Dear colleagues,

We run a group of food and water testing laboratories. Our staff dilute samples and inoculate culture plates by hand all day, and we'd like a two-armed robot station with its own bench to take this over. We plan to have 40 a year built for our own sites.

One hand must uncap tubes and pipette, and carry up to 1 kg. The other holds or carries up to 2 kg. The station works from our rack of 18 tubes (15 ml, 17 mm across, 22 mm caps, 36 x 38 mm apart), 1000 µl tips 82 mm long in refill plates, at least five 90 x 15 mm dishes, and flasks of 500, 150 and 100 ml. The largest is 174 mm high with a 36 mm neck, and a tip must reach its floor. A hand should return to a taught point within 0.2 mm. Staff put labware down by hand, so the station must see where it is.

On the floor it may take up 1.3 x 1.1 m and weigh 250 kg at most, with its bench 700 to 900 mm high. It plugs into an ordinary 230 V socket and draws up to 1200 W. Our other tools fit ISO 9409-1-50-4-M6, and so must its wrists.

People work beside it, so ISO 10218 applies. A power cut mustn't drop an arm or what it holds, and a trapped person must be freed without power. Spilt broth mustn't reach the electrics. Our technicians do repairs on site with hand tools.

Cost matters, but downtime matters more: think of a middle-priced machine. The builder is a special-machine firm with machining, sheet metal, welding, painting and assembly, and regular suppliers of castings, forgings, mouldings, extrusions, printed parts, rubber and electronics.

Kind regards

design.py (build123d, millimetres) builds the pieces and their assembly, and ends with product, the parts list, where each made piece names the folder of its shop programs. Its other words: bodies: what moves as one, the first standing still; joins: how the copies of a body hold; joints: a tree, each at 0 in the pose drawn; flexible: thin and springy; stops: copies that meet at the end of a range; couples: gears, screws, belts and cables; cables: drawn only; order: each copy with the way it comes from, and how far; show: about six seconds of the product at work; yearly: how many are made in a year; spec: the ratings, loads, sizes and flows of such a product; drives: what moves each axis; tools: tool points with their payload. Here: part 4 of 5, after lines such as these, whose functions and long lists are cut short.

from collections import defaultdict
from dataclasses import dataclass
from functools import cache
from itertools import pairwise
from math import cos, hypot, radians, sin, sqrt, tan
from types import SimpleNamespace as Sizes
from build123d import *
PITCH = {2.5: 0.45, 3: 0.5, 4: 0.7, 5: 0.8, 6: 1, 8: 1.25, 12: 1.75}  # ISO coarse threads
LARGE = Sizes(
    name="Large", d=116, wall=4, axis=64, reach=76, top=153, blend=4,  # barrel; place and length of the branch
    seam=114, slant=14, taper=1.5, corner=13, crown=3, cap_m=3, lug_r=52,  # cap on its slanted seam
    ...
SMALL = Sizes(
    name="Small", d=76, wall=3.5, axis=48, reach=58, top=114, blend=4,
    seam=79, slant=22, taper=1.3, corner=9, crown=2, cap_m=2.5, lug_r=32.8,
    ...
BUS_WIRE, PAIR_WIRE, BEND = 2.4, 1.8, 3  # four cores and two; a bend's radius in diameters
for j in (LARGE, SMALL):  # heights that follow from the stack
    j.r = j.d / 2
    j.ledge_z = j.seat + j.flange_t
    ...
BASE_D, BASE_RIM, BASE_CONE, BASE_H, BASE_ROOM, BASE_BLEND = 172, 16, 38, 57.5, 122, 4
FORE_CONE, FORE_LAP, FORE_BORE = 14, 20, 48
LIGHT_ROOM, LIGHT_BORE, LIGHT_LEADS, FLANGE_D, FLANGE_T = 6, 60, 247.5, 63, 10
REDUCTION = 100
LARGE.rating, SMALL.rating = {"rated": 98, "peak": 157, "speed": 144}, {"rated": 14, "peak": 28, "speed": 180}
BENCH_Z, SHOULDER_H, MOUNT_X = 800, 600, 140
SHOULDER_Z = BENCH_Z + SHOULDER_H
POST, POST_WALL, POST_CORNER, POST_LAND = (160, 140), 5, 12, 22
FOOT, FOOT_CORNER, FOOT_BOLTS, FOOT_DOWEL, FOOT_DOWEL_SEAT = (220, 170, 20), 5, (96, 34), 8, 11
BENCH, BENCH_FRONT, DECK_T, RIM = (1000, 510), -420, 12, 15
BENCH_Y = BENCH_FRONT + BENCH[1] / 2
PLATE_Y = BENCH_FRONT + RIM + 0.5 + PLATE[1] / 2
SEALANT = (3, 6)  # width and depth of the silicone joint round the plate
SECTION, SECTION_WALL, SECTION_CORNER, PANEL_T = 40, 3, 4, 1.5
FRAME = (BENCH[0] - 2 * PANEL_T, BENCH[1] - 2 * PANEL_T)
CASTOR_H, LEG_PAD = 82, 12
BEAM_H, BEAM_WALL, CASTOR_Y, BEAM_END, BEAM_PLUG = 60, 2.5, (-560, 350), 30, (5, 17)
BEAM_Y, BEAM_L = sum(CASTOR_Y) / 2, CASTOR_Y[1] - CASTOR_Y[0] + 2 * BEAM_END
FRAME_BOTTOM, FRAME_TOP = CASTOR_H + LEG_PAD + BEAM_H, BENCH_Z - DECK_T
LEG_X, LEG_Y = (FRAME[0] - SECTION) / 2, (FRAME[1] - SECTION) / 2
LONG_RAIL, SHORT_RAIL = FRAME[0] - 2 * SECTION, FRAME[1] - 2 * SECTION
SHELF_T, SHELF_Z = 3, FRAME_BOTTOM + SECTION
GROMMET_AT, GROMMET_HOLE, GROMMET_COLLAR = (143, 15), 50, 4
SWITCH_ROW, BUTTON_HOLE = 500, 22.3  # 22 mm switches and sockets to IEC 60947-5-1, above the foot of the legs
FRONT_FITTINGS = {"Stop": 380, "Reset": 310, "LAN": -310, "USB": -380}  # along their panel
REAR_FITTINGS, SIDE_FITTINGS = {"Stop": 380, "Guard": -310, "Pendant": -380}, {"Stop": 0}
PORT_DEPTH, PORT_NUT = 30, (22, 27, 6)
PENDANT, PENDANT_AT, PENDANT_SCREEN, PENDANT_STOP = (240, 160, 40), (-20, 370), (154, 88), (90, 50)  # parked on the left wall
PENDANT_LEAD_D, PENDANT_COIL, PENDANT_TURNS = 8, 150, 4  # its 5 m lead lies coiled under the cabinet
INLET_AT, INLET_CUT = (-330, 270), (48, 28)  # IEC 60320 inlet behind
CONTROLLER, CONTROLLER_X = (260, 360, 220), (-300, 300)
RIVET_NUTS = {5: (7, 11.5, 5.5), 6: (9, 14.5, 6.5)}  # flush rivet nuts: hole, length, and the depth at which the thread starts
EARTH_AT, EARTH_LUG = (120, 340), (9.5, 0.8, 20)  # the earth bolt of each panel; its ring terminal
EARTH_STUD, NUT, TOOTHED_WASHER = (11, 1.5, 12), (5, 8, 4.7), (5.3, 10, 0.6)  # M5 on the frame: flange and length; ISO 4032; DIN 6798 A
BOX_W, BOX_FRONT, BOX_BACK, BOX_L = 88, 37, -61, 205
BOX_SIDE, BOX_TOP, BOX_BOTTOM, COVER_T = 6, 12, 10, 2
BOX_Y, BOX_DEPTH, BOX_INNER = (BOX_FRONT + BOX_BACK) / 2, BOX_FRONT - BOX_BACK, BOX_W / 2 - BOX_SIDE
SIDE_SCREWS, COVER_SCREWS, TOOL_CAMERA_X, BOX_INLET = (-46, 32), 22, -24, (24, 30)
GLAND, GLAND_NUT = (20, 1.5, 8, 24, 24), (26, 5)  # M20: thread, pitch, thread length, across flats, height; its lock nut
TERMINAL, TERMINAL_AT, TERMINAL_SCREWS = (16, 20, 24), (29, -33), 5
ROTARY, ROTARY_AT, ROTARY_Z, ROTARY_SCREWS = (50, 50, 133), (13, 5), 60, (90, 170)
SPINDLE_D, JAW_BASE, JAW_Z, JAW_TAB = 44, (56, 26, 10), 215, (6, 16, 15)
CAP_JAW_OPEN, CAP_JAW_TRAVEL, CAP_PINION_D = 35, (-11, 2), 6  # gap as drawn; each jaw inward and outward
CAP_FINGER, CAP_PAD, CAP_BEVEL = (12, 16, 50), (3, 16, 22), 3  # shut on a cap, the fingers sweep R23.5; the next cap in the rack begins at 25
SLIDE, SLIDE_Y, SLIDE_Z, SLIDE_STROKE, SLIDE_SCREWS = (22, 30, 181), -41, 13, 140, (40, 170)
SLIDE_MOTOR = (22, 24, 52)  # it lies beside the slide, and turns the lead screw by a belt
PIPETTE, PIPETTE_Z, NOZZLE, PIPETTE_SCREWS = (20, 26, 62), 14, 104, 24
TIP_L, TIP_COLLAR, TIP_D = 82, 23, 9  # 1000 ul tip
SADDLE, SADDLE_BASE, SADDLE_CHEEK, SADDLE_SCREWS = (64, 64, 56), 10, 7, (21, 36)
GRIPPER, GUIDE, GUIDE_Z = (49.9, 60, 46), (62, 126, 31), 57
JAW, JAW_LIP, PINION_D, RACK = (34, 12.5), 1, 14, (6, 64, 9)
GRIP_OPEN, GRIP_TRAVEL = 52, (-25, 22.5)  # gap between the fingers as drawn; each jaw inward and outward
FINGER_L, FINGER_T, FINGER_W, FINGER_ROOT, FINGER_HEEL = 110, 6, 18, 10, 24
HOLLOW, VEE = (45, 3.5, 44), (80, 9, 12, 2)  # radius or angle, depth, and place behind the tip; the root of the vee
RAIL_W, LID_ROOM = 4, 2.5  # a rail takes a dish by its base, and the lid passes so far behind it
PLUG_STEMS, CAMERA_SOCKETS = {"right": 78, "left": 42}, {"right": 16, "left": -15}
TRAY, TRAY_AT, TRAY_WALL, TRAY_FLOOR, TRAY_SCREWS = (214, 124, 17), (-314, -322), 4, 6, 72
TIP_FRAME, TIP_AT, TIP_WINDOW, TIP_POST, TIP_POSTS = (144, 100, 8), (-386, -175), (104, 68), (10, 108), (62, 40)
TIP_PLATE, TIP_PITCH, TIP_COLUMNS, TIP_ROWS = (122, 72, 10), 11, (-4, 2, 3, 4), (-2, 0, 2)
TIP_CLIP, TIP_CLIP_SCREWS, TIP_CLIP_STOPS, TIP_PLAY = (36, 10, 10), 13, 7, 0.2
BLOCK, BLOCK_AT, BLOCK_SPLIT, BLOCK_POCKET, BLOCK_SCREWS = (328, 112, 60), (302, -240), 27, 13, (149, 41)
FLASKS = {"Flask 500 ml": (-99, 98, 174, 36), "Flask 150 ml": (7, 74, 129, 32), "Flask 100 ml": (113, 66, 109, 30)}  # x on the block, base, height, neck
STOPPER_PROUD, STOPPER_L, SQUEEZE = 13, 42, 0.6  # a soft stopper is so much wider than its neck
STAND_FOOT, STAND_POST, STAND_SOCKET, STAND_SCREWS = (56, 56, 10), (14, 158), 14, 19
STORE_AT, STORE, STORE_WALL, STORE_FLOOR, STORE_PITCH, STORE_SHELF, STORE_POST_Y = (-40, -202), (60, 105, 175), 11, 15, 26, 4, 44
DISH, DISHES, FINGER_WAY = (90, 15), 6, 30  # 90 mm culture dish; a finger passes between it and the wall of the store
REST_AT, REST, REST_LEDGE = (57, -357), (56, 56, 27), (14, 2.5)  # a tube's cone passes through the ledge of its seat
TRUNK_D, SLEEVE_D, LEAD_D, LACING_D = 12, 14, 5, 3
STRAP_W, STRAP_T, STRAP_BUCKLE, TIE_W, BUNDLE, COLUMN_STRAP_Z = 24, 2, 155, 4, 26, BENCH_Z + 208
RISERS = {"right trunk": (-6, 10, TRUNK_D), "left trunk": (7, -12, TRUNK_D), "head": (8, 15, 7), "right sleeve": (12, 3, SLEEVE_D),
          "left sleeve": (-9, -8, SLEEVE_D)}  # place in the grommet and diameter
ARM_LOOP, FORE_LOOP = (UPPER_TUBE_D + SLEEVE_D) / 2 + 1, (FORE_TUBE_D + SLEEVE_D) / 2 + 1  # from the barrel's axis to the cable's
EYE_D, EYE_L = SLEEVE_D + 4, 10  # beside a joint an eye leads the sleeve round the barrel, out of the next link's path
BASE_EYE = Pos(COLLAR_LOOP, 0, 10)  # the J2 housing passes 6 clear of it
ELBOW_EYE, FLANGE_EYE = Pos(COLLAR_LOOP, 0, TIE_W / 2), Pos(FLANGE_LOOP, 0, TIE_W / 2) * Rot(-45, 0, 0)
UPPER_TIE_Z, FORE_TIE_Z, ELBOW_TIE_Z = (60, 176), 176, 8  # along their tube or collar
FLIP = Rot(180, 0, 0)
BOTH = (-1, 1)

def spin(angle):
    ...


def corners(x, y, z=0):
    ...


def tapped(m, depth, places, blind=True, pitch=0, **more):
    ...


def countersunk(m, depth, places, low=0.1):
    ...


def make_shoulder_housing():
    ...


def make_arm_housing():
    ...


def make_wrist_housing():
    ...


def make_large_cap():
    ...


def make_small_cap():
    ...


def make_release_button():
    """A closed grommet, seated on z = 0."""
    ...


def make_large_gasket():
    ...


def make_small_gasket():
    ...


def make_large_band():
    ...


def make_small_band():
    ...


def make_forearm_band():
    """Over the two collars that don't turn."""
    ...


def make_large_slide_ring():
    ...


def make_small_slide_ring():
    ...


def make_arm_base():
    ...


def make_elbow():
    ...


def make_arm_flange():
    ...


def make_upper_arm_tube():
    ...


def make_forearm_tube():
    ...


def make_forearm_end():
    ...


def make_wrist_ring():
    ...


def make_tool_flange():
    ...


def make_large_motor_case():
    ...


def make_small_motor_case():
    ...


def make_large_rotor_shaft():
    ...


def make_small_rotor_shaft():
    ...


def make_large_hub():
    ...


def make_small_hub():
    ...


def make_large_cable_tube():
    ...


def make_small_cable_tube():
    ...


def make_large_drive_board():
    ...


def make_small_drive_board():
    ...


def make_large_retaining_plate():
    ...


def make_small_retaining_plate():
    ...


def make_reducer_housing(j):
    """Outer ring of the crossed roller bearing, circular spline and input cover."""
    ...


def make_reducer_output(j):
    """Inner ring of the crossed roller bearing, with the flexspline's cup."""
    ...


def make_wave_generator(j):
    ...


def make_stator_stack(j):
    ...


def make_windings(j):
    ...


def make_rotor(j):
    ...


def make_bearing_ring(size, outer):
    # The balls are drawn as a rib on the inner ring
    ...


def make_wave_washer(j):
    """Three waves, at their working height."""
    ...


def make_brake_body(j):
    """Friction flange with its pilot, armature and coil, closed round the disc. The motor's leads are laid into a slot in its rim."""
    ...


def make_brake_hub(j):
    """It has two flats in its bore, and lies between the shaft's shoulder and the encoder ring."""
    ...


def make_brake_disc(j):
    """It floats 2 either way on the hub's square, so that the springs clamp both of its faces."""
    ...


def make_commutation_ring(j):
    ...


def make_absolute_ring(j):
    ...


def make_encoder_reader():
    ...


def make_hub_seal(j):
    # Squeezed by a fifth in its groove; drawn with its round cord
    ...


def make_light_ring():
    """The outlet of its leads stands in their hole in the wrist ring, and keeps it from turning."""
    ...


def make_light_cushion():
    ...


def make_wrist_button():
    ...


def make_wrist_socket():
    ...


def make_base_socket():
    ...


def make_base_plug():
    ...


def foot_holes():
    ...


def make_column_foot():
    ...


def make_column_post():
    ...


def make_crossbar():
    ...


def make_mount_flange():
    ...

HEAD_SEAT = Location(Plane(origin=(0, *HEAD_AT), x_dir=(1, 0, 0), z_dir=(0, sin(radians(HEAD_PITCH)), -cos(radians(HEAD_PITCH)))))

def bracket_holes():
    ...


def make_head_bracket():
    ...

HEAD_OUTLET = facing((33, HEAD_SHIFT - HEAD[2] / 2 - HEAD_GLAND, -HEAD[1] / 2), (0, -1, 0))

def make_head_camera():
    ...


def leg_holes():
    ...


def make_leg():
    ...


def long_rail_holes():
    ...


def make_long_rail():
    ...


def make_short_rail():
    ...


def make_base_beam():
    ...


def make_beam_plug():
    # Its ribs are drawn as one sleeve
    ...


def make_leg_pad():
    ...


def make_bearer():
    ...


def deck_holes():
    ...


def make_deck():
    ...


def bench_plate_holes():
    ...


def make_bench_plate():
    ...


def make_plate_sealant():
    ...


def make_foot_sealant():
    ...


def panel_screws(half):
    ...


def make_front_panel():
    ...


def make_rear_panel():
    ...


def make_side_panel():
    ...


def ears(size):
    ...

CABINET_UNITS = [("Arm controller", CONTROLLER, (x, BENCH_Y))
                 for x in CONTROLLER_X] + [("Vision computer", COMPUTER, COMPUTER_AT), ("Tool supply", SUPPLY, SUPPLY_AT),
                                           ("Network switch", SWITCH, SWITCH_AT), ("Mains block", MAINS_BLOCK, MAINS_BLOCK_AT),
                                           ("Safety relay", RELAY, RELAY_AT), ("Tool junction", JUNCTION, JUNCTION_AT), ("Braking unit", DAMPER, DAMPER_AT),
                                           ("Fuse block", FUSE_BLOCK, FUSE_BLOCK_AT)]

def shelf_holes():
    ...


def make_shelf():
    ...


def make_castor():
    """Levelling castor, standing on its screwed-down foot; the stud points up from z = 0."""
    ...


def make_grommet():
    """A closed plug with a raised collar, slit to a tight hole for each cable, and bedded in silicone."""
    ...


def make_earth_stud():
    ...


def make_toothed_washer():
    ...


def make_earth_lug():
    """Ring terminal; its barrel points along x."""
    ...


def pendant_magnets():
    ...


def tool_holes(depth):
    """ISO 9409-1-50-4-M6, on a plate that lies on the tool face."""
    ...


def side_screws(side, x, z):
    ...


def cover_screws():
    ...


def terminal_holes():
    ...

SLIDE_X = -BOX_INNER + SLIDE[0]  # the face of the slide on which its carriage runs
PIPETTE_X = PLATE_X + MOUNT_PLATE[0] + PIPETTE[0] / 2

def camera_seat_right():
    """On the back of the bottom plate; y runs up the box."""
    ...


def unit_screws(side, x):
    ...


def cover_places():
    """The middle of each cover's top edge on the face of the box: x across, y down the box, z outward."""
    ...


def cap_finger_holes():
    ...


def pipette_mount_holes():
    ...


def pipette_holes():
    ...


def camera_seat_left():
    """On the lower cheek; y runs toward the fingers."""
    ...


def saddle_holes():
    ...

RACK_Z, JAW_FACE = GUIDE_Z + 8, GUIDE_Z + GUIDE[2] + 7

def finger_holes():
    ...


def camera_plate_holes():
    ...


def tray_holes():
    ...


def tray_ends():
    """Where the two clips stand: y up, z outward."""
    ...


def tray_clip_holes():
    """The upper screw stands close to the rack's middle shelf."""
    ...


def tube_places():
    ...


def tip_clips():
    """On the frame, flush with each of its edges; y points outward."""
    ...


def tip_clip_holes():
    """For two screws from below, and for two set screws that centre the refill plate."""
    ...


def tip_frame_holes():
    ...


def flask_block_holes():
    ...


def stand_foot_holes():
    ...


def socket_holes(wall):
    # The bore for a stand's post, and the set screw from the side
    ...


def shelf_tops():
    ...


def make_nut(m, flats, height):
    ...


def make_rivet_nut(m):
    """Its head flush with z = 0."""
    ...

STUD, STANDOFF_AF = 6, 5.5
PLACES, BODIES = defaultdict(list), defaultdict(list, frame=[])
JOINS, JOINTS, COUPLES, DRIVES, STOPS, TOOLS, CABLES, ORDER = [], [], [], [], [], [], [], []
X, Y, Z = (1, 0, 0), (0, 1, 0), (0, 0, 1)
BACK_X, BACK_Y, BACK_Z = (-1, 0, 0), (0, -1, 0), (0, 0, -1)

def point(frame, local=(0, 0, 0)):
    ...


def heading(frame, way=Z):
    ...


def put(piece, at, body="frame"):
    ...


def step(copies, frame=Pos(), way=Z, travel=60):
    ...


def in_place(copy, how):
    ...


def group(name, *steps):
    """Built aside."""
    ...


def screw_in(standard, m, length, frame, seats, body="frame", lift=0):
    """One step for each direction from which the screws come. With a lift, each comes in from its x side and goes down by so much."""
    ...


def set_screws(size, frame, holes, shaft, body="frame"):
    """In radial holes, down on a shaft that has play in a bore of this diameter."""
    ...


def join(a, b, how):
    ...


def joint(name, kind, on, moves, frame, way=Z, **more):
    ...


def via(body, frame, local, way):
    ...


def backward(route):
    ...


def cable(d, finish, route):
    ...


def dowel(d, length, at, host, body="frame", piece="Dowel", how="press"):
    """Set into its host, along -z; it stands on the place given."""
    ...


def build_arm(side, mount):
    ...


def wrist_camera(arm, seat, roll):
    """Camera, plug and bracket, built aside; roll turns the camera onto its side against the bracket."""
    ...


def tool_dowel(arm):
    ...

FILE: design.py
def build_right_tool(arm):
    t, hand = arm.tool, arm.link[6]
    axis = t * Pos(*ROTARY_AT, 0)
    case, spindle, pinion = put("Rotary gripper body", t, hand), put("Rotary gripper spindle", axis, "spindle"), put("Rotary gripper pinion", axis,
            "cap pinion")
    seats = [axis * spin(a) * Pos(CAP_JAW_OPEN / 2, 0, JAW_Z + JAW_BASE[2]) for a in (0, 180)]
    jaws, fingers = [put("Rotary gripper jaw", at, f"cap jaw {k + 1}") for k, at in enumerate(seats)], []
    for k, at in enumerate(seats):
        body = f"cap jaw {k + 1}"
        finger, pad = put("Cap finger", at, body), put("Cap pad", at * Pos(0, 0, CAP_FINGER[2] - CAP_PAD[2] / 2 - 0.5) * Rot(0, 90, 0), body)
        join(pad, finger, "glue")
        fingers += [step(group(f"cap finger {k + 1}", step(finger), step(pad, at, BACK_X)), at, X, 30),
                    *screw_in("ISO10642", 3, 10, at, cap_finger_holes()[0], body)]
        joint(f"cap jaw {k + 1}", "slide", "spindle", body, at, X, range=list(CAP_JAW_TRAVEL))
        STOPS.extend({"joint": f"cap jaw {k + 1}", "at": end, "between": [jaws[k], spindle]} for end in CAP_JAW_TRAVEL if not k)
    slide, carriage = put("Slide body", t, hand), put("Slide carriage", t, "pipette")
    pipette = put("Pipette", t, "pipette")
    joint("spin", "hinge", hand, "spindle", axis)
    joint("cap pinion", "hinge", "spindle", "cap pinion", axis)
    joint("pipette", "slide", hand, "pipette", t, range=[0, SLIDE_STROKE])
    STOPS.extend({"joint": "pipette", "at": end, "between": [carriage, slide]} for end in (0, SLIDE_STROKE))
    per_degree = radians(CAP_PINION_D / 2)
    COUPLES.extend([{"follows": "cap pinion", "drive": "cap jaw 1", "ratio": -1 / per_degree, "between": [pinion, jaws[0]], "unit": True},
                    {"follows": "cap jaw 2", "drive": "cap pinion", "ratio": -per_degree, "between": [jaws[1], pinion], "unit": True}])
    DRIVES.extend([{"joint": "spin", "by": [case, spindle], "rated": 0.5, "peak": 1.5, "speed": 720},
                   {"joint": "cap jaw 1", "by": [spindle, jaws[0]], "rated": 35, "peak": 100, "speed": 50, "brake": True},
                   {"joint": "pipette", "by": [slide, carriage], "rated": 50, "peak": 80, "speed": 100}])
    TOOLS.append({"on": spindle, "at": point(axis, (0, 0, JAW_Z + JAW_BASE[2] + CAP_FINGER[2] - 12)), "payload_kg": 1})

    def side_plate(s, z):
        return screw_in("ISO10642", 4, 12, t, countersunk(4, BOX_SIDE, side_screws(s, BOX_W / 2, z)), hand)

    def unit_fixing(s):
        return screw_in("ISO10642", 4, 12, t, countersunk(4, BOX_SIDE, unit_screws(s, BOX_W / 2)), hand)

    dosing = group("dosing side", step(put("Slide side", t, hand)), step([slide, carriage], t, X), *unit_fixing(-1),
                   step(put("Pipette mount", t, "pipette"), t, X), *screw_in("ISO10642", 4, 12, t, pipette_mount_holes()[0], "pipette"), step(pipette, t, X),
                   *screw_in("ISO4762", 4, 20, t, pipette_holes(), "pipette"))
    box = group("tool box", step([case, spindle, pinion, *jaws]), step(put("Box bottom", t, hand), t, BACK_X, 90), step(put("Gripper side", t, hand), t, X),
                *unit_fixing(1), *side_plate(1, BOX_L - BOX_BOTTOM / 2),
                {"put": [dosing], "path": [[15 * v for v in heading(t, BACK_Z)], [90 * v for v in heading(t, BACK_X)]]},
                *side_plate(-1, BOX_L - BOX_BOTTOM / 2), *fingers)
    camera, plug = wrist_camera(arm, t * camera_seat_right(), Rot(90, 0, 0))
    front, rear = (t * at for at in cover_places())
    inlet = rear * Pos(*BOX_INLET, COVER_T)
    rear_cover = group("rear cover", step(put("Rear cover", rear, hand)), step(put("Cable gland", inlet, hand), rear),
                       step(put("Gland nut", inlet * Pos(0, 0, -COVER_T - GLAND_NUT[1]), hand), rear, BACK_Z))
    (x, z), y, motor = BOX_INLET, TERMINAL_AT[1] + TERMINAL[1] / 2, SLIDE_Y + SLIDE[1] / 2 + SLIDE_MOTOR[1]
    cable(4, "grey plastic",
          [via(hand, t, (x + 7, y, z), Y), via(hand, t, (x + 7, ROTARY_AT[1], ROTARY_Z - 2), Z), via(hand, t, (x + 7, ROTARY_AT[1], ROTARY_Z), Z)])
    cable(4, "grey plastic",
          [via(hand, t, (x + 1, y, z - 3), Y), via(hand, t, (x + 1, motor, z - 3), Y), via(hand, t, (0, motor + 24, z - 3), BACK_X),
           via(hand, t, (SLIDE_X - SLIDE[0] / 2, motor, z - 3), BACK_Y)])
    face, down, up = PIPETTE_X + PIPETTE[0] / 2, BOX_INNER - 3.5, PIPETTE_X + PIPETTE[0] / 2 + 6
    outlet = BOX_TOP + TERMINAL[2] + 2  # drawn in, the leads leave the pipette beyond the terminal block
    bight = outlet + SLIDE_STROKE / 2 + 8
    for lane in (SLIDE_Y, SLIDE_Y + 2):  # the pipette's supply and its bus, in a loop that rolls with the slide
        cable(PAIR_WIRE, "grey plastic",
              [via(hand, t, (down, lane, BOX_TOP + TERMINAL[2]), Z), via(hand, t, (down, lane, bight), Z),
               via("pipette", t, ((down + up) / 2, lane, bight + 6), BACK_X), via("pipette", t, (up, lane, bight), BACK_Z),
               via("pipette", t, (up, lane, outlet + 6), BACK_Z), via("pipette", t, (face, lane, outlet), BACK_X)])
    return plug, inlet, [tool_dowel(arm), step(put("Box top", t, hand), t), *screw_in("ISO4762", 6, 14, t, tool_holes(BOX_TOP), hand),
                         step(put("Terminal block", t, hand), t), *screw_in("ISO4762", 3, 30, t, terminal_holes(), hand), step(box, t),
                         *side_plate(1, BOX_TOP / 2), *side_plate(-1, BOX_TOP / 2), step(put("Front cover", front, hand), front), step(rear_cover, rear),
                         *screw_in("ISO7380", 3, 8, t, [at * Pos(0, 0, COVER_T) for at in cover_screws()], hand), step(camera, rear),
                         *screw_in("ISO7380", 4, 12, t * camera_seat_right(), camera_plate_holes()[0], hand)]


def build_left_tool(arm):
    t, hand = arm.tool, arm.link[6]
    motor, guide, pinion = put("Gripper motor", t, hand), put("Gripper guide", t, hand), put("Gripper pinion", t, "grip pinion")
    seats = [t * spin(a) for a in (0, 180)]
    jaws, fingers = [put("Gripper jaw", at, f"jaw {k + 1}") for k, at in enumerate(seats)], []
    for k, at in enumerate(seats):
        body = f"jaw {k + 1}"
        insert, tapes = put("Finger insert", at, body), [put("Grip tape", at * Pos(s * (FINGER_W - RAIL_W) / 2, 0, 0), body) for s in BOTH]
        for tape in tapes:
            join(tape, insert, "glue")
        fingers += [step(put("Finger", at, body), at), *screw_in("ISO4762", 4, 16, at, finger_holes()[0], body),
                    step(group(f"insert {k + 1}", step(insert), step(tapes, at, BACK_Y)), at, Z, 90), *screw_in("ISO10642", 3, 10, at, finger_holes()[1], body)]
        joint(f"jaw {k + 1}", "slide", hand, body, at, Y, range=list(GRIP_TRAVEL))
    joint("grip pinion", "hinge", hand, "grip pinion", t)
    per_degree = radians(PINION_D / 2)
    COUPLES.extend([{"follows": "grip pinion", "drive": "jaw 1", "ratio": 1 / per_degree, "between": [pinion, jaws[0]], "unit": True},
                    {"follows": "jaw 2", "drive": "grip pinion", "ratio": per_degree, "between": [jaws[1], pinion], "unit": True}])
    STOPS.extend([{"joint": "jaw 1", "at": GRIP_TRAVEL[0], "between": jaws}, {"joint": "jaw 1", "at": GRIP_TRAVEL[1], "between": [jaws[0], guide]}])
    DRIVES.append({"joint": "jaw 1", "by": [motor, pinion], "rated": 100, "peak": 100, "speed": 50})  # both jaws together
    TOOLS.append({"on": guide, "at": point(t, (0, 0, JAW_FACE + FINGER_L - HOLLOW[2])), "payload_kg": 2})
    camera, plug = wrist_camera(arm, t * camera_seat_left(), Rot(-90, 0, 0) * spin(-90))
    return plug, [tool_dowel(arm), step(put("Gripper saddle", t, hand), t), *screw_in("ISO4762", 6, 14, t, tool_holes(SADDLE_BASE), hand),
                  step([motor, guide, pinion, *jaws], t), *screw_in("ISO10642", 4, 14, t, saddle_holes()[1], hand), *fingers, step(camera, t, X),
                  *screw_in("ISO7380", 4, 8, t * camera_seat_left(), camera_plate_holes()[0], hand)]


def rivet_nuts(m, host, frame, holes):
    steps = []
    for at in holes.places:
        nut = put(f"Rivet nut M{m}", frame * at)
        join(nut, host, "crimp")  # pulled until its shank bulges behind the wall; the bulge is not drawn
        steps.append(step(nut, frame * at, travel=25))
    return steps


def earth_lead(at):
    """A ring terminal under its nut; the lead leaves along x."""
    return [step(put("Earth lug", at), at, travel=20), step(put("Nut M5", at * Pos(0, 0, EARTH_LUG[1])), at, travel=20)]


def earth_bolt(wall):
    """Through a panel; the toothed washer bites through the paint."""
    inside = wall * Pos(*EARTH_AT) * FLIP * spin(90)
    nut = inside * Pos(0, 0, TOOTHED_WASHER[2])
    return [*screw_in("ISO7380", 5, 14, wall, [Pos(*EARTH_AT, PANEL_T)]), step(put("Toothed washer", inside), inside, travel=20),
            step(put("Nut M5", nut), inside, travel=20), *earth_lead(nut * Pos(0, 0, NUT[2]))]


def build_cabinet():
    centre, top = Pos(0, BENCH_Y, 0), Pos(0, 0, FRAME_TOP)
    spots = [centre * Pos(x * LEG_X, y * LEG_Y, FRAME_BOTTOM) * spin(90 * k) for k, (x, y) in enumerate(((1, 1), (-1, 1), (-1, -1), (1, -1)))]
    feet = [Pos(s * LEG_X, y, CASTOR_H) for s in BOTH for y in CASTOR_Y]
    bars = [Pos(s * LEG_X, BEAM_Y, FRAME_BOTTOM - BEAM_H / 2) for s in BOTH]
    legs, beams, pads = [put("Leg", at) for at in spots], [put("Base beam", at) for at in bars], [put("Leg pad", at) for at in feet]
    steps = [step(legs[0])]
    rails, nuts = {}, [part for leg, at in zip(legs, spots) for part in rivet_nuts(5, leg, at, leg_holes())]
    for k, (piece, reach, length) in enumerate((("Long rail", LEG_Y, LONG_RAIL), ("Short rail", LEG_X, SHORT_RAIL)) * 2):  # rear, left, front, right
        for z in (FRAME_BOTTOM + SECTION / 2, FRAME_TOP - SECTION / 2):
            at = centre * spin(90 * k) * Location(Plane(origin=(-length / 2, reach, z), x_dir=Z, z_dir=X))
            rails[k, z > SHELF_Z] = rail = put(piece, at)
            nuts += rivet_nuts(6, rail, at, long_rail_holes()) if length == LONG_RAIL else []
            join(rail, legs[k], "weld")
            join(rail, legs[(k + 1) % 4], "weld")
        steps += [step([rails[k, False], rails[k, True]], spin(90 * k), Y)] + ([step(legs[k + 1], spin(90 * k), Y)] if k < 3 else [])
    bearers = [put("Bearer", top * Pos(s * FOOT_BOLTS[0], 0, 0)) for s in BOTH]
    for a, b in [*((pad, beams[k // 2]) for k, pad in enumerate(pads)), *((leg, beams[at.position.X > 0]) for leg, at in zip(legs, spots)),
                 *((bearer, rails[k, True]) for bearer in bearers for k in (0, 2))]:
        join(a, b, "weld")
    stud = spots[0] * Location(Plane(origin=(0, -SECTION / 2, EARTH_AT[1]), x_dir=BACK_Z, z_dir=BACK_Y))
    join(put("Earth stud", stud), legs[0], "weld")
    for beam, bar in zip(beams, bars):
        for s in BOTH:
            end = bar * Pos(0, s * BEAM_L / 2, 0) * Rot(-90 * s, 0, 0)
            nuts.append(step(plug := put("Beam plug", end), end, travel=25))
            join(plug, beam, "press")
    frame = group("frame", *steps, step(bearers), step(beams, way=BACK_Z), step(pads, way=BACK_Z), step("Earth stud-1", stud), *nuts, *earth_lead(stud * Pos(0, 0, EARTH_STUD[1])))
    castors = [put("Levelling castor", at * spin(90 if at.position.Y > 0 else -90)) for at in feet]
    shelf = Pos(0, 0, SHELF_Z)
    fitting = [step(put("Shelf", shelf)), *rivet_nuts(5, "Shelf-1", shelf, shelf_holes()[1])]
    for name, size, at in CABINET_UNITS:
        seat = shelf * Pos(*at, SHELF_T)
        fitting += [step(put(name, seat)), *screw_in("ISO7380", 5, 14, seat, [ear * Pos(0, 0, 2) for ear in ears(size)])]
    steps = [step(frame), step(castors, way=BACK_Z, travel=30), {"put": [group("electrics", *fitting)], "path": [[0, 0, 15], [0, -560, 0]]}]
    deck, grommet = put("Deck", top), put("Grommet", Pos(*GROMMET_AT, BENCH_Z))
    sealant = put("Plate sealant", Pos(0, PLATE_Y, BENCH_Z - SEALANT[1]))
    for a, b in ((grommet, deck), (sealant, deck), (sealant, "Bench plate-1")):
        join(a, b, "glue")
    steps += [*screw_in("ISO7380", 6, 16, shelf, [at * spin(90 if at.position.Y > BENCH_Y else -90) for at in shelf_holes()[0].places], lift=25), step(deck),
              *screw_in("ISO10642", 6, 25, top, deck_holes()), step(put("Bench plate", top)), *screw_in("ISO10642", 6, 25, top, bench_plate_holes()[0]),
              in_place(sealant, "poured"), step(grommet)]
    walls = [centre * spin(90 * k) * Pos(0, -FRAME[1 - k % 2] / 2, FRAME_BOTTOM) * Rot(90, 0, 0) for k in range(4)]
    panels = [put(piece, at) for piece, at in zip(("Front panel", "Side panel", "Rear panel", "Side panel"), walls)]
    inlet, fitted, more = walls[2] * Pos(*INLET_AT, PANEL_T), defaultdict(list), defaultdict(list)
    join(put("Mains inlet", inlet), panels[2], "snap")
    for k, fittings in enumerate((FRONT_FITTINGS, SIDE_FITTINGS, REAR_FITTINGS, SIDE_FITTINGS)):
        for name, x in fittings.items():
            fitted[name].append(at := walls[k] * Pos(x, SWITCH_ROW, PANEL_T))
            if name in ("Stop", "Reset"):
                head, back = put(f"{name} button", at), put(f"{name} contacts", at)
            else:
                head, back = put(f"{name} socket", at), put("Socket nut", at * Pos(0, 0, -PANEL_T - PORT_NUT[2]))
            more[k] += [step(head, at), step(back, at, BACK_Z)]
    parked, socket = walls[1] * Pos(*PENDANT_AT, PANEL_T), fitted["Pendant"][0]
    pendant = [put("Teach pendant", parked), put("Pendant stop", parked * Pos(*PENDANT_STOP, PENDANT[2]))]
    magnets = [put("Pendant magnet", parked * at) for at in pendant_magnets()]
    for magnet in magnets:
        join(magnet, pendant[0], "glue")
        join(magnet, panels[1], "magnet")
    pendant = group("pendant", step(pendant, parked), step(magnets, parked, BACK_Z))
    panels = [group(f"panel {k + 1}", step(copy), *earth_bolt(walls[k]), *more[k]) for k, copy in enumerate(panels)]
    closing = [part for k in (1, 3, 0, 2)
               for part in (step(panels[k], walls[k]),
                            *screw_in("ISO7380", 5, 14, walls[k], [Pos(*at, PANEL_T) for at in panel_screws(LEG_Y if k % 2 else LEG_X)]))]
    closing += [step("Mains inlet-1", inlet), step(put("Pendant plug", socket), socket), step(pendant, parked)]
    return Sizes(steps=steps, closing=closing, bearers=bearers, fitted=fitted, parked=parked, inlet=inlet)


def build_column(cabinet, mounts):
    bench, shoulder = Pos(0, 0, BENCH_Z), Pos(0, 0, SHOULDER_Z)
    foot, post, bar, flanges = put("Column foot", bench), put("Column post", shoulder), put("Crossbar", shoulder), [put("Mount flange", at) for at in mounts]
    for a, b in ((post, foot), (bar, post), *((flange, bar) for flange in flanges)):
        join(a, b, "weld")
    column = group("column", step(foot), step(post), step(bar, travel=120), *[step(flange, at) for flange, at in zip(flanges, mounts)])
    pins = [dowel(FOOT_DOWEL, 40, Pos(s * FOOT_BOLTS[0], 0, FRAME_TOP - FOOT_DOWEL_SEAT), bearer, piece=piece)
            for s, bearer, piece in zip(BOTH, cabinet.bearers, ("Dowel", "Diamond pin"))]
    join(sealant := put("Foot sealant", bench), foot, "glue")
    head = group("head", step(put("Head bracket", shoulder)), step(put("Head camera", shoulder * HEAD_SEAT), HEAD_SEAT, BACK_Z),
                 *screw_in("ISO4762", 5, 20, shoulder, bracket_holes()[1]))
    return flanges, [*pins, step(column),
                     *screw_in("ISO4762", 12, 35, bench, [at * spin(180 * (at.position.X < 0)) for at in foot_holes()[0].seats()], lift=60),
                     in_place(sealant, "poured"), step(head),
                     *screw_in("ISO4762", 6, 16, shoulder, bracket_holes()[0])]


def build_fixtures():
    def on_bench(at):
        return Pos(*at, BENCH_Z)

    def rest(piece, at, on, way=Z, travel=130):
        copy = put(piece, at)
        join(copy, on, "rests")
        return copy, step(copy, Pos(), way, travel)

    def stand(name, at, head, width):
        foot = on_bench(at)
        top = foot * Pos(0, 0, STAND_FOOT[2] + STAND_POST[1] - STAND_SOCKET)
        unit = group(name, step(put("Stand foot", foot)), step(put("Stand post", foot * Pos(0, 0, STAND_FOOT[2]))),
                     *screw_in("ISO10642", 6, 20, foot, stand_foot_holes()[1]))
        return top, [step(unit), *screw_in("ISO4762", 6, 10, foot, stand_foot_holes()[0]), step(put(head, top)),
                     *set_screws((5, 12), top, socket_holes(width / 2)[1], STAND_POST[0])]

    tray, tips, block = on_bench(TRAY_AT), on_bench(TIP_AT), on_bench(BLOCK_AT)
    upper, lower, top = tips * Pos(0, 0, TIP_FRAME[2] + TIP_POST[1]), tips * Pos(0, 0, TIP_FRAME[2]) * FLIP, block * Pos(0, 0, BLOCK_SPLIT)
    base = group("tip stand", step(put("Tip frame", lower)), step([put("Tip post", tips * at) for at in corners(*TIP_POSTS, TIP_FRAME[2])]),
                 *screw_in("ISO10642", 5, 16, lower, tip_frame_holes()[0]))
    clips = [upper * at for at in tip_clips()]
    stops = [part for k, clip in enumerate(clips) for part in screw_in(
        "ISO4026", 4, 12, clip, [at * Pos(0, 0, 12 + TIP_PLAY - (TIP_FRAME[1 - k % 2] - TIP_PLATE[1 - k % 2]) / 2) for at in tip_clip_holes()[1].places])]
    nest = group("tip nest", step(put("Tip frame", upper)), step([put("Tip clip", at) for at in clips]),
                 *screw_in("ISO4762", 3, 16, upper, tip_frame_holes()[2]), *stops)
    carrier = group("tube tray", step(put("Tube tray", tray)), *[part for end in tray_ends() for part in (
        step(put("Tray clip", tray * end), tray * end), *screw_in("ISO7380", 3, 10, tray * end, tray_clip_holes()[0]),
        *screw_in("ISO4762", 4, 8, tray * end, tray_clip_holes()[1]))])
    steps = [step(base), *screw_in("ISO4762", 6, 14, tips, tip_frame_holes()[1]), step(nest),
             *screw_in("ISO10642", 5, 16, upper, tip_frame_holes()[0]), step(carrier), *screw_in("ISO10642", 6, 12, tray, tray_holes()),
             step(put("Block riser", block)), step(put("Flask block", top)), step([put("Block washer", top * at) for at in flask_block_holes().seats()]),
             *screw_in("ISO4762", 6, 50, top, flask_block_holes())]
    store, more = stand("plate stand", STORE_AT, "Plate store", STORE[0])
    steps += more + stand("stopper stand", REST_AT, "Stopper rest", REST[0])[1]
    loading = [rest("Culture dish", store * Pos(0, STORE_WALL - STORE_POST_Y + FINGER_WAY + DISH[0] / 2, z), "Plate store-1", X)[1] for z in shelf_tops()]
    holder, placing = rest("Tip plate", upper * Pos(0, 0, TIP_FRAME[2]), "Tip frame-2")
    loading += [placing] + [rest("Pipette tip", upper * Pos(i * TIP_PITCH, k * TIP_PITCH, TIP_FRAME[2] + TIP_PLATE[2] + TIP_COLLAR), holder)[1]
                            for i in TIP_COLUMNS for k in TIP_ROWS]
    rack, placing = rest("Tube rack", tray * Pos(0, 0, TRAY_FLOOR), "Tube tray-1")
    loading.append(placing)
    for at in tube_places():
        tube, placing = rest("Centrifuge tube", tray * at * Pos(0, 0, TRAY_FLOOR + 2), rack, travel=70)
        lid = put("Tube cap", tray * at * Pos(0, 0, TRAY_FLOOR + 2))
        join(lid, tube, "press")
        loading += [placing, step(lid, travel=20)]
    for name, (x, _, height, _) in FLASKS.items():
        seat = block * Pos(x, 0, BLOCK[2] - BLOCK_POCKET)
        flask, placing = rest(name, seat, "Flask block-1", travel=30)
        loading.append(placing)
        if name in STOPPERS:
            bung = put(STOPPERS[name], seat * Pos(0, 0, height + STOPPER_PROUD))
            join(bung, flask, "press")
            loading.append(step(bung, travel=40))
    return steps, loading


STOPPERS = {"Flask 500 ml": "Large stopper", "Flask 100 ml": "Small stopper"}
MOUNTS = [Pos(0, 0, SHOULDER_Z) * spin(a) * Pos(MOUNT_X, 0, 0) * Rot(0, 90, 0) for a in (180, 0)]
cabinet = build_cabinet()
mount_flanges, column_steps = build_column(cabinet, MOUNTS)
right, left = build_arm("right", MOUNTS[0]), build_arm("left", MOUNTS[1])
for arm, mount_flange in zip((right, left), mount_flanges):
    for pin in arm.pins:
        join(pin, mount_flange, "press")
(right_plug, box_inlet, right_tool_steps), (left_plug, left_tool_steps) = build_right_tool(right), build_left_tool(left)
fixture_steps, loading_steps = build_fixtures()


def strap(piece, at, on, body="frame"):
    copy = put(piece, at, body)
    join(copy, on, "tie")  # pulled tight, and closed by hook and loop or by its ratchet
    return in_place(copy, "tied")


BASE_STRAPS = {arm.side: arm.mount * Pos(0, 0, BASE_CONE + 0.5) * spin(turn) for arm, turn in ((right, -85), (left, 80))}
ARM_STRAP = right.faces[0] * Pos(0, 0, 108) * spin(200)
FORE_TIES = {"right": right.ends[1] * Pos(0, 0, FORE_TIE_Z) * spin(245), "left": left.ends[1] * Pos(0, 0, FORE_CONE + 2) * spin(50)}
UPPER_TIES = [left.faces[0] * Pos(0, 0, z) * spin(turn) for z, turn in zip(UPPER_TIE_Z, (285, 310))]
ELBOW_TIE, FLANGE_TIE = left.elbow * Pos(0, 0, ELBOW_TIE_Z) * spin(195), left.tool * Pos(0, 0, -(FLANGE_T + TIE_W) / 2) * spin(-90)
COLUMN_STRAP = Pos(0, 0, COLUMN_STRAP_Z)
strap_steps = [*[strap("Base strap", BASE_STRAPS[arm.side], arm.band) for arm in (right, left)], strap("Arm strap", ARM_STRAP, right.tube, right.link[2]),
               *[strap("Cable tie", FORE_TIES[arm.side], arm.fore_tube, arm.link[3]) for arm in (right, left)],
               strap("Elbow tie", ELBOW_TIE, left.elbow_band, left.link[3]),
               *[strap("Upper arm tie", at, left.tube, left.link[2]) for at in UPPER_TIES],
               strap("Flange tie", FLANGE_TIE, left.face, left.link[6]), strap("Column strap", COLUMN_STRAP, "Column post-1")]


def hang(d, finish, *spots):
    """A loose cable through (body, point) or (body, point, direction); a direction that is left out follows the neighbours."""
    route = []
    for k, (body, at, *way) in enumerate(spots):
        if not way:
            here = Vector(*at)
            way = [tuple(((here - Vector(*spots[k - 1][1])).normalized() + (Vector(*spots[k + 1][1]) - here).normalized()).normalized())]
        route.append([body, list(at), list(way[0])])
    cable(d, finish, route)


def on(body, *points):
    return [(body, at) for at in points]


def under(body, at, loop, width, way=Z):
    """Straight through the loop of a strap."""
    return [via(body, at, (loop, 0, z), way) for z in (-3, width + 3)[::way[2]]]


def through_eye(body, eye, way=Y):
    return [via(body, eye, (0, s * way[1] * EYE_L / 2, 0), way) for s in BOTH]


def unit_top(k, dx=0, dy=0):
    _, size, (x, y) = CABINET_UNITS[k]
    return "frame", (x + dx, y + dy, SHELF_Z + SHELF_T + size[2]), BACK_Z


def unit_lead(d, finish, start, end, *way):
    """From the top of one unit in the cabinet to that of another."""
    hang(d, finish, unit_top(*start)[:2] + (Z,), *on("frame", *way), unit_top(*end))


def panel_lead(d, finish, at, end):
    """From the back of a switch or socket, over the controllers and down to a unit."""
    x, y, _ = unit_top(*end)[1]
    hang(d, finish, via("frame", at, (0, 0, 0), BACK_Z), ("frame", (x, y, SHELF_Z + CONTROLLER[2] + 60), BACK_Z), unit_top(*end))


def down_column(y, name):
    """Under the column's strap, past its foot and through the grommet."""
    x, gx, gy = POST[0] / 2 + BUNDLE / 2, GROMMET_AT[0] + RISERS[name][0], GROMMET_AT[1] + RISERS[name][1]
    return [("frame", at, BACK_Z) for at in ((x, y, COLUMN_STRAP_Z + 32), (x + 2, y, COLUMN_STRAP_Z - 50), (gx, gy, BENCH_Z + 8), (gx, gy, FRAME_TOP - 50))]


BLACK, PALE = "black rubber", "#c9cbcb plastic"
R, L = right.link, left.link
hang(TRUNK_D, BLACK, via("frame", right.pad, (0, 0, 73), Z), *on("frame", (-140, 35, 1190), (-80, 88, 1150), (30, 92, 1130), (88, 60, 1095)),
     *down_column(27, "right trunk"), ("frame", (-100, -10, 570)), unit_top(0, 0, 150))
hang(TRUNK_D, BLACK, via("frame", left.pad, (0, 0, 73), Z), *on("frame", (140, -8, 1185), (105, -20, 1100)), *down_column(-25, "left trunk"),
     unit_top(1, 0, 150))
hang(RISERS["head"][2], BLACK, via("frame", Pos(0, 0, SHOULDER_Z) * HEAD_SEAT * HEAD_OUTLET, (0, 0, 0), Z),
     *on("frame", (36, -65, 1556), (45, 40, 1490), (50, 88, 1380), (70, 88, 1200)), *down_column(45, "head"), unit_top(4, 20, 55))
# A sleeve is tied to the base, the upper arm, the forearm and the hand. Each free span is little longer than the range of its joints asks,
# so that it hangs clear of the bench and the glassware in every taught pose; the slack lies behind shoulder, elbow and wrist
SLEEVE_FORKS = {"right": (R[5], (-644, -485, 1392)), "left": (L[6], (466, -619, 1214))}  # where the camera's lead leaves the sleeve
hang(SLEEVE_D, BLACK, *backward([*down_column(10, "right sleeve"), ("frame", (0, -100, 520), (-0.6, -0.6, -0.5)), unit_top(7, -10, 45)]),
     *on("frame", (103, 35, 1138), (83, 102, 1173), (0, 124, 1164), (-90, 104, 1178), (-128, 90, 1235), (-168, 74, 1325)),
     *through_eye("frame", BASE_STRAPS["right"] * BASE_EYE, BACK_Y),
     *on(R[1], (-209, 86, 1443), (-252, 111, 1452), (-292, 128, 1423), (-317, 126, 1375)), *on(R[2], (-328, 76, 1279), (-329, -17, 1220), (-339, -68, 1212)),
     *under(R[2], ARM_STRAP, ARM_LOOP, STRAP_W), *on(R[2], (-438, -214, 1264), (-432, -309, 1266), (-448, -372, 1330)),
     *on(R[3], (-486, -343, 1387), (-510, -293, 1411), (-515, -279, 1432), (-518, -278, 1459), (-521, -291, 1481)),
     *under(R[3], FORE_TIES["right"], FORE_LOOP, TIE_W, BACK_Z),
     *on(R[3], (-539, -421, 1476), (-599, -457, 1446)), SLEEVE_FORKS["right"], *on(R[5], (-667, -495, 1328), (-640, -489, 1291), (-564, -468, 1295)),
     *on(R[6], (-487, -464, 1304)), via(R[6], box_inlet, (0, 0, GLAND[4] + 2), BACK_Z),
     via(R[6], right.tool, (BOX_INLET[0], TERMINAL_AT[1] - TERMINAL[1] / 2, BOX_INLET[1]), Y))
hang(SLEEVE_D, BLACK, *backward([*down_column(-8, "left sleeve"), ("frame", (10, -125, 520), (-0.6, -0.6, -0.5)), unit_top(7, 10, 35)]),
     *on("frame", (114, 15, 1140), (103, 72, 1256), (137, 79, 1310), (178, 68, 1347)), *through_eye("frame", BASE_STRAPS["left"] * BASE_EYE),
     *on(L[1], (190, 98, 1430), (196, 149, 1426), (213, 176, 1377), (250, 162, 1341)), *on(L[2], (333, 81, 1320), (357, 20, 1289)),
     *[spot for at in UPPER_TIES for spot in under(L[2], at, ARM_LOOP, TIE_W)], *on(L[2], (519, -113, 1283), (597, -77, 1251), (636, -80, 1267), (649, -100, 1300)),
     *on(L[3], (628, -122, 1327)), *through_eye(L[3], ELBOW_TIE * ELBOW_EYE),
     *on(L[3], (491, -213, 1309), (487, -330, 1294), (505, -410, 1340)), *under(L[3], FORE_TIES["left"], FORE_LOOP, TIE_W, BACK_Z),
     *on(L[3], (509, -511, 1338)), *on(L[4], (482, -538, 1283), (429, -518, 1243), (385, -530, 1245)), *on(L[5], (367, -566, 1268), (396, -606, 1286)),
     *through_eye(L[6], FLANGE_TIE * FLANGE_EYE), SLEEVE_FORKS["left"],
     *on(L[6], (468, -665, 1188), (477, -706, 1213), (457, -711, 1251)), via(L[6], left.tool, (0, GRIPPER[1] / 2 + 8, GUIDE_Z - 27), Z))
hang(LEAD_D, PALE, (*SLEEVE_FORKS["right"], (-0.6, -0.4, -0.7)), *on(R[5], (-674, -502, 1328), (-666, -535, 1286), (-636, -568, 1298)),
     *on(R[6], (-602, -575, 1262), (-583, -548, 1210)), via(R[6], right_plug, (14, 0, PLUG_STEMS["right"] - 13), BACK_X))
LACING = Pos(-669, -497, 1332)  # a turn of cord binds the lead to the sleeve
cable(LACING_D, BLACK, [via(R[5], LACING * spin(90 * k), ((SLEEVE_D + LEAD_D + LACING_D) / 2, 0, 0), Y) for k in range(5)])
hang(LEAD_D, PALE, via(L[6], left_plug, (14, 0, PLUG_STEMS["left"] - 13), X),
     *on(L[6], (335, -682, 1174), (314, -670, 1198), (328, -640, 1222), (385, -622, 1226), (435, -612, 1234)), (*SLEEVE_FORKS["left"], (0.4, -0.4, -0.8)))
hang(8, BLACK, via("frame", cabinet.inlet, (0, 0, -40), BACK_Z), *on("frame", (290, -10, 490), (170, -60, 450)), unit_top(5, 12, 40))  # mains
unit_lead(8, BLACK, (5, -12, 40), (0, -40, 160), (60, -30, 430), (-200, 10, 485))
unit_lead(8, BLACK, (5, 12, 20), (1, -40, 160), (155, -75, 450), (215, -35, 490))
unit_lead(8, BLACK, (5, -12, 20), (3, -40, 20), (20, -60, 350))
for k, lug in enumerate(PLACES["Earth lug"]):  # earth
    bend, end = point(lug, (50, 0, 35)), unit_top(5, 12 * BOTH[k % 2], -10 * k)
    hang(4, "#9bc21e plastic", via("frame", lug, (EARTH_LUG[2], 0, 2), X),
         *on("frame", bend, (0.9 * end[1][0] + 0.1 * bend[0], 0.9 * end[1][1] + 0.1 * bend[1], 440)), end)
SAFETY_INPUTS = [(at, depth) for name, depth in (("Stop", 50), ("Reset", 50), ("Guard", PORT_DEPTH), ("Pendant", PORT_DEPTH)) for at in cabinet.fitted[name]]
for k, (at, depth) in enumerate(SAFETY_INPUTS):
    panel_lead(5, "yellow plastic", at * Pos(0, 3, -depth), (6, 10 * (k % 4) - 15, 12 * (k // 4) - 47))
panel_lead(5, "grey plastic", cabinet.fitted["Pendant"][0] * Pos(0, -3, -PORT_DEPTH), (4, 25, 20))  # Ethernet
panel_lead(5, "grey plastic", cabinet.fitted["LAN"][0] * Pos(0, 0, -PORT_DEPTH), (4, -30, -55))
panel_lead(5, "grey plastic", cabinet.fitted["USB"][0] * Pos(0, 0, -PORT_DEPTH), (2, -30, -70))
COIL_AT = Pos(LEG_X - 2 * PENDANT_COIL, BENCH_Y + PENDANT_COIL, PENDANT_LEAD_D / 2)
hang(PENDANT_LEAD_D, BLACK, via("frame", cabinet.parked, (0, -PENDANT[1] / 2 - 25, PENDANT[2] / 2), BACK_Y),
     ("frame", (BENCH[0] / 2 + PENDANT[2] / 2, BENCH_Y, CASTOR_H), BACK_Z), ("frame", (LEG_X - SECTION, BENCH_Y, PENDANT_LEAD_D / 2), BACK_X),
     *[via("frame", COIL_AT * spin(-90 - 45 * k), (PENDANT_COIL, 0, k * PENDANT_LEAD_D / 8), BACK_Y) for k in range(8 * PENDANT_TURNS - 3)],
     *on("frame", (330, 170, 120), (375, 190, 400), (380, 185, 610)), via("frame", cabinet.fitted["Pendant"][0], (0, 0, 50), BACK_Z))
unit_lead(5, "yellow plastic", (6, 12, 40), (8, 0, -14), (160, -140, 400))  # the braking unit's coils and their check-back
for k in (0, 1):  # each controller's stop inputs, its motor rail to the braking unit, and Ethernet to the switch
    unit_lead(5, "yellow plastic", (6, 20 * k - 10, -10), (k, 0, -150), (CONTROLLER_X[k] / 5 + 100, -300, 460), (0.85 * CONTROLLER_X[k], -310, 480))
    unit_lead(7, "orange plastic", (k, -100 * (2 * k - 1), 165), (8, 24 * k - 12, 10), (CONTROLLER_X[k] / 3 + 70, 10, 470))
    unit_lead(5, "grey plastic", (k, -100 * (2 * k - 1), 130), (4, -25 + 25 * k, 55), (CONTROLLER_X[k] / 3 + 30, -35, 470))
unit_lead(7, "red plastic", (3, 0, -55), (9, 0, 22), (-110, -109, 285))  # 24 V
unit_lead(5, "red plastic", (9, 0, -22), (2, -60, 70), (-104, -174, 325))
unit_lead(5, "red plastic", (9, 0, 7), (4, 0, -55), (-54, -125, 330))
unit_lead(6, "red plastic", (9, 0, -7), (6, -10, 40), (-10, -190, 390))  # two circuits: the relay's own, and the tool rail
unit_lead(6, "red plastic", (6, -10, 20), (7, 10, -20), (0, -275, 390))  # 24 V for the tools, behind the relay
unit_lead(5, "grey plastic", (2, 60, 70), (4, 30, -55), (66, -150, 330))  # Ethernet
unit_lead(5, "grey plastic", (2, -60, -45), (7, 0, -45), (-98, -310, 320))  # USB

ORDER += [*cabinet.steps, *column_steps, *fixture_steps, *right.steps, *left.steps, *right_tool_steps, *left_tool_steps, *strap_steps, *cabinet.closing,
          *loading_steps]


ALU, SHEET_ALU, CASTING, STEEL, POM = "aluminium 6061-T6", "aluminium 5052-H32", "aluminium A356", "mild steel S235", "acetal (POM)"
ARM_WHITE, COLUMN_WHITE, SATIN, WHITE_POM = "#e2e4e3 paint", "#ecebe2 paint", "#dedbcd anodised aluminium", "#f0eee6 plastic"
REDUCERS = [f"strain wave reducer, short hollow high-torque unit {size} with crossed roller bearing {j.gear_d}, {REDUCTION} to 1, input with keyway, permitted average {average} N m, peak {peak} N m" for j, size, average, peak in ((LARGE, 25, 140, 204), (SMALL, 14, 14, 36))]
MOTORS = ["frameless torque motor 85 x 13, bore 51, 1.4 N m", "frameless torque motor 50 x 14, bore 26, 0.42 N m"]
BRAKES = [f"slim spring-applied brake {torque} N m, 48 V {watts} W, square hub, bore {j.tail_d} with two flats, {j.brake_d} x {j.brake_t}, "
          f"self-returning hand release by push rod, {push} N" for j, torque, watts, push in ((LARGE, 2, 8, 30), (SMALL, 0.5, 5, 15))]
CONNECTOR = "rectangular industrial connector, keyed, 2 x 40 A and 4 signal pins, bulkhead socket and hood"
ROTARY_GRIPPER = "electric rotary gripper with two servo motors, built-in RS-485 drivers, slip ring, rack and pinion jaws with a spring-applied holding brake and two hand release buttons on the neck, 24 V 2 A, 0.5 N m, 100 N"
ELECTRIC_SLIDE = f"electric slide actuator with side-mounted stepper motor, encoder, built-in RS-485 driver and lead screw, stroke {SLIDE_STROKE}, 24 V 1 A, 50 N"
PARALLEL_GRIPPER = "electric parallel gripper with servo motor, built-in RS-485 driver, self-locking gear with a push-and-turn hand release knob, rack and pinion, stroke 95, 24 V 1.5 A, 50 N a jaw"
STOP_BUTTON = "mushroom emergency stop switch for a 22 mm hole, latching, two NC contacts"
RESET_BUTTON = "flush push button for a 22 mm hole, one NO contact"
TEACH_PENDANT = "teach pendant, 7 inch touch screen, two-channel emergency stop and enabling switch, 5 m lead, 24 V 8 W"
SMALL_TUBE_BEARING, SILICONE = "thin section ball bearing 6701, 12 x 18 x 4", "neutral silicone sealant, white"


def made(folder, material, finish):
    return {"folder": folder, "material": material, "finish": finish}


def bought(name, material, finish, grams, *holes, male=()):
    threads = [thread for group_of_holes in holes for thread in group_of_holes.threads()]
    if male:
        threads.append({"male": True, "d": male[0], "pitch": male[1], "from": [0, 0, male[2]], "to": [0, 0, male[3]]})
    return {"bought": name, "material": material, "finish": finish, "grams": grams, **({"threads": threads} if threads else {})}


def port(name, *holes):
    return bought(f"{name}, for a 22 mm hole", "PA6", "black plastic", 20, *holes, male=(22, 1.5, 0, -13))


def labware(name, material, finish, grams):
    return {**bought(name, material, finish, grams), "prop": True}


def rivet_nut(m):
    _, length, start = RIVET_NUTS[m]
    return bought(f"flush blind rivet nut M{m}, open end", "steel", "zinc steel", {5: 1.6, 6: 3.8}[m],
                  tapped(m, length - start, [Pos(0, 0, -start)], blind=False))


def standoff(length):
    return bought(f"male-female hexagon standoff M3 x {length} + 6, 5.5 across flats, brass", "brass", "brass", round(0.223 * length, 2),
                  tapped(3, STUD, [Pos(0, 0, length)]), male=(3, PITCH[3], -0.75, -STUD))


DOSING_STROKE = 110  # for the tips and the small flasks; the 500 ml flask takes the whole stroke
TAUGHT = {
    "right at rest": ("right", (0, 0, 0, 0, 0, 0)),
    "left at rest": ("left", (0, 0, 0, 0, 0, 0)),
    "over the tips": ("right", (6.41, 51.72, -84.26, -21.54, -10.41, -9)),
    "in a tip": ("right", (-0.47, 50.71, -83.56, -21.85, -3.53, -9)),
    "over the tube": ("right", (5.3, 18.5, -73.5, -44.1, -9.3, -9)),
    "near the cap": ("right", (-9.44, 17.35, -71.83, -43.48, 5.44, -9)),
    "on the cap": ("right", (-13.2, 16.65, -70.74, -43.09, 9.2, -9)),
    "crossing": ("right", (13, -23.9, -52.6, -65.6, -17, 21)),
    "over the flask": ("right", (21.5, -75.6, -32.2, -96.8, -25.5, 21)),
    "in the flask": ("right", (2.1, -75.8, -32.8, -97.6, -6.1, 21)),
    "over the rack": ("left", (2, 76, -72, -42, -20, -24)),
    "before the tube": ("left", (30.25, 79.66, -77.22, -42.28, -20.67, -24.05)),
    "on the tube": ("left", (31.06, 85.43, -85.14, -44.18, -21.19, -24.71)),
    "turning away": ("left", (2, 12, -5, -55, -15, -10)),
    "over the neck": ("left", (22.2, 12.5, 0.2, -81.7, -22.7, 0)),
    "on the neck": ("left", (30.1, 25.2, -23.3, -92.6, -30.6, 0)),
}


def go(seconds, *poses, tools=None):
    axes = {f"{TAUGHT[pose][0]} J{k + 1}": angle for pose in poses for k, angle in enumerate(TAUGHT[pose][1])}
    return {"move": {**axes, **(tools or {})}, "seconds": seconds}


SHOW = [
    go(1, "over the tips", "over the rack", tools={"jaw 1": -12, "pipette": DOSING_STROKE}),
    go(0.4, "in a tip", "before the tube"),
    go(0.3, "over the tips", "on the tube"),
    go(0.8, "over the tube", tools={"jaw 1": -21.6, "spin": 45, "pipette": 0}),
    go(0.3, "near the cap"),
    go(0.2, "on the cap"),
    go(0.2, tools={"cap jaw 1": -6.4}),
    go(1.1, tools={"spin": 45 - 720}),
    go(0.2, tools={"cap jaw 1": 0, "jaw 1": -12}),
    go(0.2, "near the cap", "before the tube"),
    go(0.4, "over the tube", "over the rack"),
    go(0.6, "turning away", tools={"jaw 1": 15, "spin": -360}),
    go(0.6, "crossing", "over the neck"),
    go(0.9, "over the flask", "on the neck", tools={"pipette": DOSING_STROKE}),
    go(0.5, "in the flask", tools={"jaw 1": -13.4}),
    go(0.5, "over the flask", tools={"jaw 1": 0}),
    go(0.9, "crossing", "over the neck", tools={"pipette": 0}),
    go(1, "right at rest", "left at rest", tools={"spin": 0}),
]


if __name__ == "__main__":
    def copies(name, piece):
        return [at * piece for at in PLACES[name]]

    assembly = Compound(children=[
        *copies("Arm base", make_arm_base()),  # Arm base
        *copies("Shoulder housing", make_shoulder_housing()),  # Shoulder housing
        *copies("Arm housing", make_arm_housing()),  # Arm housing
        *copies("Wrist housing", make_wrist_housing()),  # Wrist housing
        *copies("Elbow", make_elbow()),  # Elbow
        *copies("Arm flange", make_arm_flange()),  # Arm flange
        *copies("Upper arm tube", make_upper_arm_tube()),  # Upper arm tube
        *copies("Forearm tube", make_forearm_tube()),  # Forearm tube
        *copies("Forearm end", make_forearm_end()),  # Forearm end
        *copies("Wrist ring", make_wrist_ring()),  # Wrist ring
        *copies("Tool flange", make_tool_flange()),  # Tool flange
        *copies("Large cap", make_large_cap()),  # Large cap
        *copies("Large gasket", make_large_gasket()),  # Large gasket
        *copies("Large band", make_large_band()),  # Large band
        *copies("Large slide ring", make_large_slide_ring()),  # Large slide ring
        *copies("Large motor case", make_large_motor_case()),  # Large motor case
        *copies("Large hub", make_large_hub()),  # Large hub
        *copies("Large cable tube", make_large_cable_tube()),  # Large cable tube
        *copies("Large rotor shaft", make_large_rotor_shaft()),  # Large rotor shaft
        *copies("Large drive board", make_large_drive_board()),  # Large drive board
        *copies("Large retaining plate", make_large_retaining_plate()),  # Large retaining plate
        *copies("Large reducer housing", make_reducer_housing(LARGE)),  # Large reducer housing
        *copies("Large reducer output", make_reducer_output(LARGE)),  # Large reducer output
        *copies("Large wave generator", make_wave_generator(LARGE)),  # Large wave generator
        *copies("Large stator", make_stator_stack(LARGE)),  # Large stator
        *copies("Large windings", make_windings(LARGE)),  # Large windings
        *copies("Large rotor", make_rotor(LARGE)),  # Large rotor
        *copies("Large bearing outer ring", make_bearing_ring(LARGE.bearing, True)),  # Large bearing outer ring
        *copies("Large bearing inner ring", make_bearing_ring(LARGE.bearing, False)),  # Large bearing inner ring
        *copies("Large wave washer", make_wave_washer(LARGE)),  # Large wave washer
        *copies("Large tube bearing outer ring", make_bearing_ring(LARGE.tube_bearing, True)),  # Large tube bearing outer ring
        *copies("Large tube bearing inner ring", make_bearing_ring(LARGE.tube_bearing, False)),  # Large tube bearing inner ring
        *copies("Large brake", make_brake_body(LARGE)),  # Large brake
        *copies("Large brake disc", make_brake_disc(LARGE)),  # Large brake disc
        *copies("Large brake hub", make_brake_hub(LARGE)),  # Large brake hub
        *copies("Large commutation ring", make_commutation_ring(LARGE)),  # Large commutation ring
        *copies("Large absolute ring", make_absolute_ring(LARGE)),  # Large absolute ring
        *copies("Large hub seal", make_hub_seal(LARGE)),  # Large hub seal
        *copies("Small cap", make_small_cap()),  # Small cap
        *copies("Small gasket", make_small_gasket()),  # Small gasket
        *copies("Small band", make_small_band()),  # Small band
        *copies("Small slide ring", make_small_slide_ring()),  # Small slide ring
        *copies("Forearm band", make_forearm_band()),  # Forearm band
        *copies("Small motor case", make_small_motor_case()),  # Small motor case
        *copies("Small hub", make_small_hub()),  # Small hub
        *copies("Small cable tube", make_small_cable_tube()),  # Small cable tube
        *copies("Small rotor shaft", make_small_rotor_shaft()),  # Small rotor shaft
        *copies("Small drive board", make_small_drive_board()),  # Small drive board
        *copies("Small retaining plate", make_small_retaining_plate()),  # Small retaining plate
        *copies("Small reducer housing", make_reducer_housing(SMALL)),  # Small reducer housing
        *copies("Small reducer output", make_reducer_output(SMALL)),  # Small reducer output
        *copies("Small wave generator", make_wave_generator(SMALL)),  # Small wave generator
        *copies("Small stator", make_stator_stack(SMALL)),  # Small stator
        *copies("Small windings", make_windings(SMALL)),  # Small windings
        *copies("Small rotor", make_rotor(SMALL)),  # Small rotor
        *copies("Small bearing outer ring", make_bearing_ring(SMALL.bearing, True)),  # Small bearing outer ring
        *copies("Small bearing inner ring", make_bearing_ring(SMALL.bearing, False)),  # Small bearing inner ring
        *copies("Small wave washer", make_wave_washer(SMALL)),  # Small wave washer
        *copies("Small tube bearing outer ring", make_bearing_ring(SMALL.tube_bearing, True)),  # Small tube bearing outer ring
        *copies("Small tube bearing inner ring", make_bearing_ring(SMALL.tube_bearing, False)),  # Small tube bearing inner ring
        *copies("Small brake", make_brake_body(SMALL)),  # Small brake
        *copies("Small brake disc", make_brake_disc(SMALL)),  # Small brake disc
        *copies("Small brake hub", make_brake_hub(SMALL)),  # Small brake hub
        *copies("Small commutation ring", make_commutation_ring(SMALL)),  # Small commutation ring
        *copies("Small absolute ring", make_absolute_ring(SMALL)),  # Small absolute ring
        *copies("Small hub seal", make_hub_seal(SMALL)),  # Small hub seal
        *copies("Commutation reader", make_encoder_reader()),  # Commutation reader
        *copies("Absolute reader", make_encoder_reader()),  # Absolute reader
        *copies("Release button", make_release_button()),  # Release button
        *copies("Light ring", make_light_ring()),  # Light ring
        *copies("Light cushion", make_light_cushion()),  # Light cushion
        *copies("Wrist button", make_wrist_button()),  # Wrist button
        *copies("Wrist socket", make_wrist_socket()),  # Wrist socket
        *copies("Base socket", make_base_socket()),  # Base socket
        *copies("Base plug", make_base_plug()),  # Base plug
        *copies("Column foot", make_column_foot()),  # Column foot
        *copies("Column post", make_column_post()),  # Column post
        *copies("Crossbar", make_crossbar()),  # Crossbar
        *copies("Mount flange", make_mount_flange()),  # Mount flange
        *copies("Head bracket", make_head_bracket()),  # Head bracket
        *copies("Head camera", make_head_camera()),  # Head camera
        *copies("Leg", make_leg()),  # Leg
        *copies("Base beam", make_base_beam()),  # Base beam
        *copies("Beam plug", make_beam_plug()),  # Beam plug
        *copies("Leg pad", make_leg_pad()),  # Leg pad
        *copies("Long rail", make_long_rail()),  # Long rail
        *copies("Short rail", make_short_rail()),  # Short rail
        *copies("Bearer", make_bearer()),  # Bearer
        *copies("Deck", make_deck()),  # Deck
        *copies("Bench plate", make_bench_plate()),  # Bench plate
        *copies("Front panel", make_front_panel()),  # Front panel
        *copies("Rear panel", make_rear_panel()),  # Rear panel
        *copies("Side panel", make_side_panel()),  # Side panel
        *copies("Shelf", make_shelf()),  # Shelf
        *copies("Levelling castor", make_castor()),  # Levelling castor
        *copies("Grommet", make_grommet()),  # Grommet
        *copies("Plate sealant", make_plate_sealant()),  # Plate sealant
        *copies("Foot sealant", make_foot_sealant()),  # Foot sealant
        *copies("Rivet nut M5", make_rivet_nut(5)),  # Rivet nut M5
        *copies("Rivet nut M6", make_rivet_nut(6)),  # Rivet nut M6
        *copies("Earth stud", make_earth_stud()),  # Earth stud
        *copies("Earth lug", make_earth_lug()),  # Earth lug
        *copies("Toothed washer", make_toothed_washer()),  # Toothed washer
        *copies("Nut M5", make_nut(*NUT)),  # Nut M5
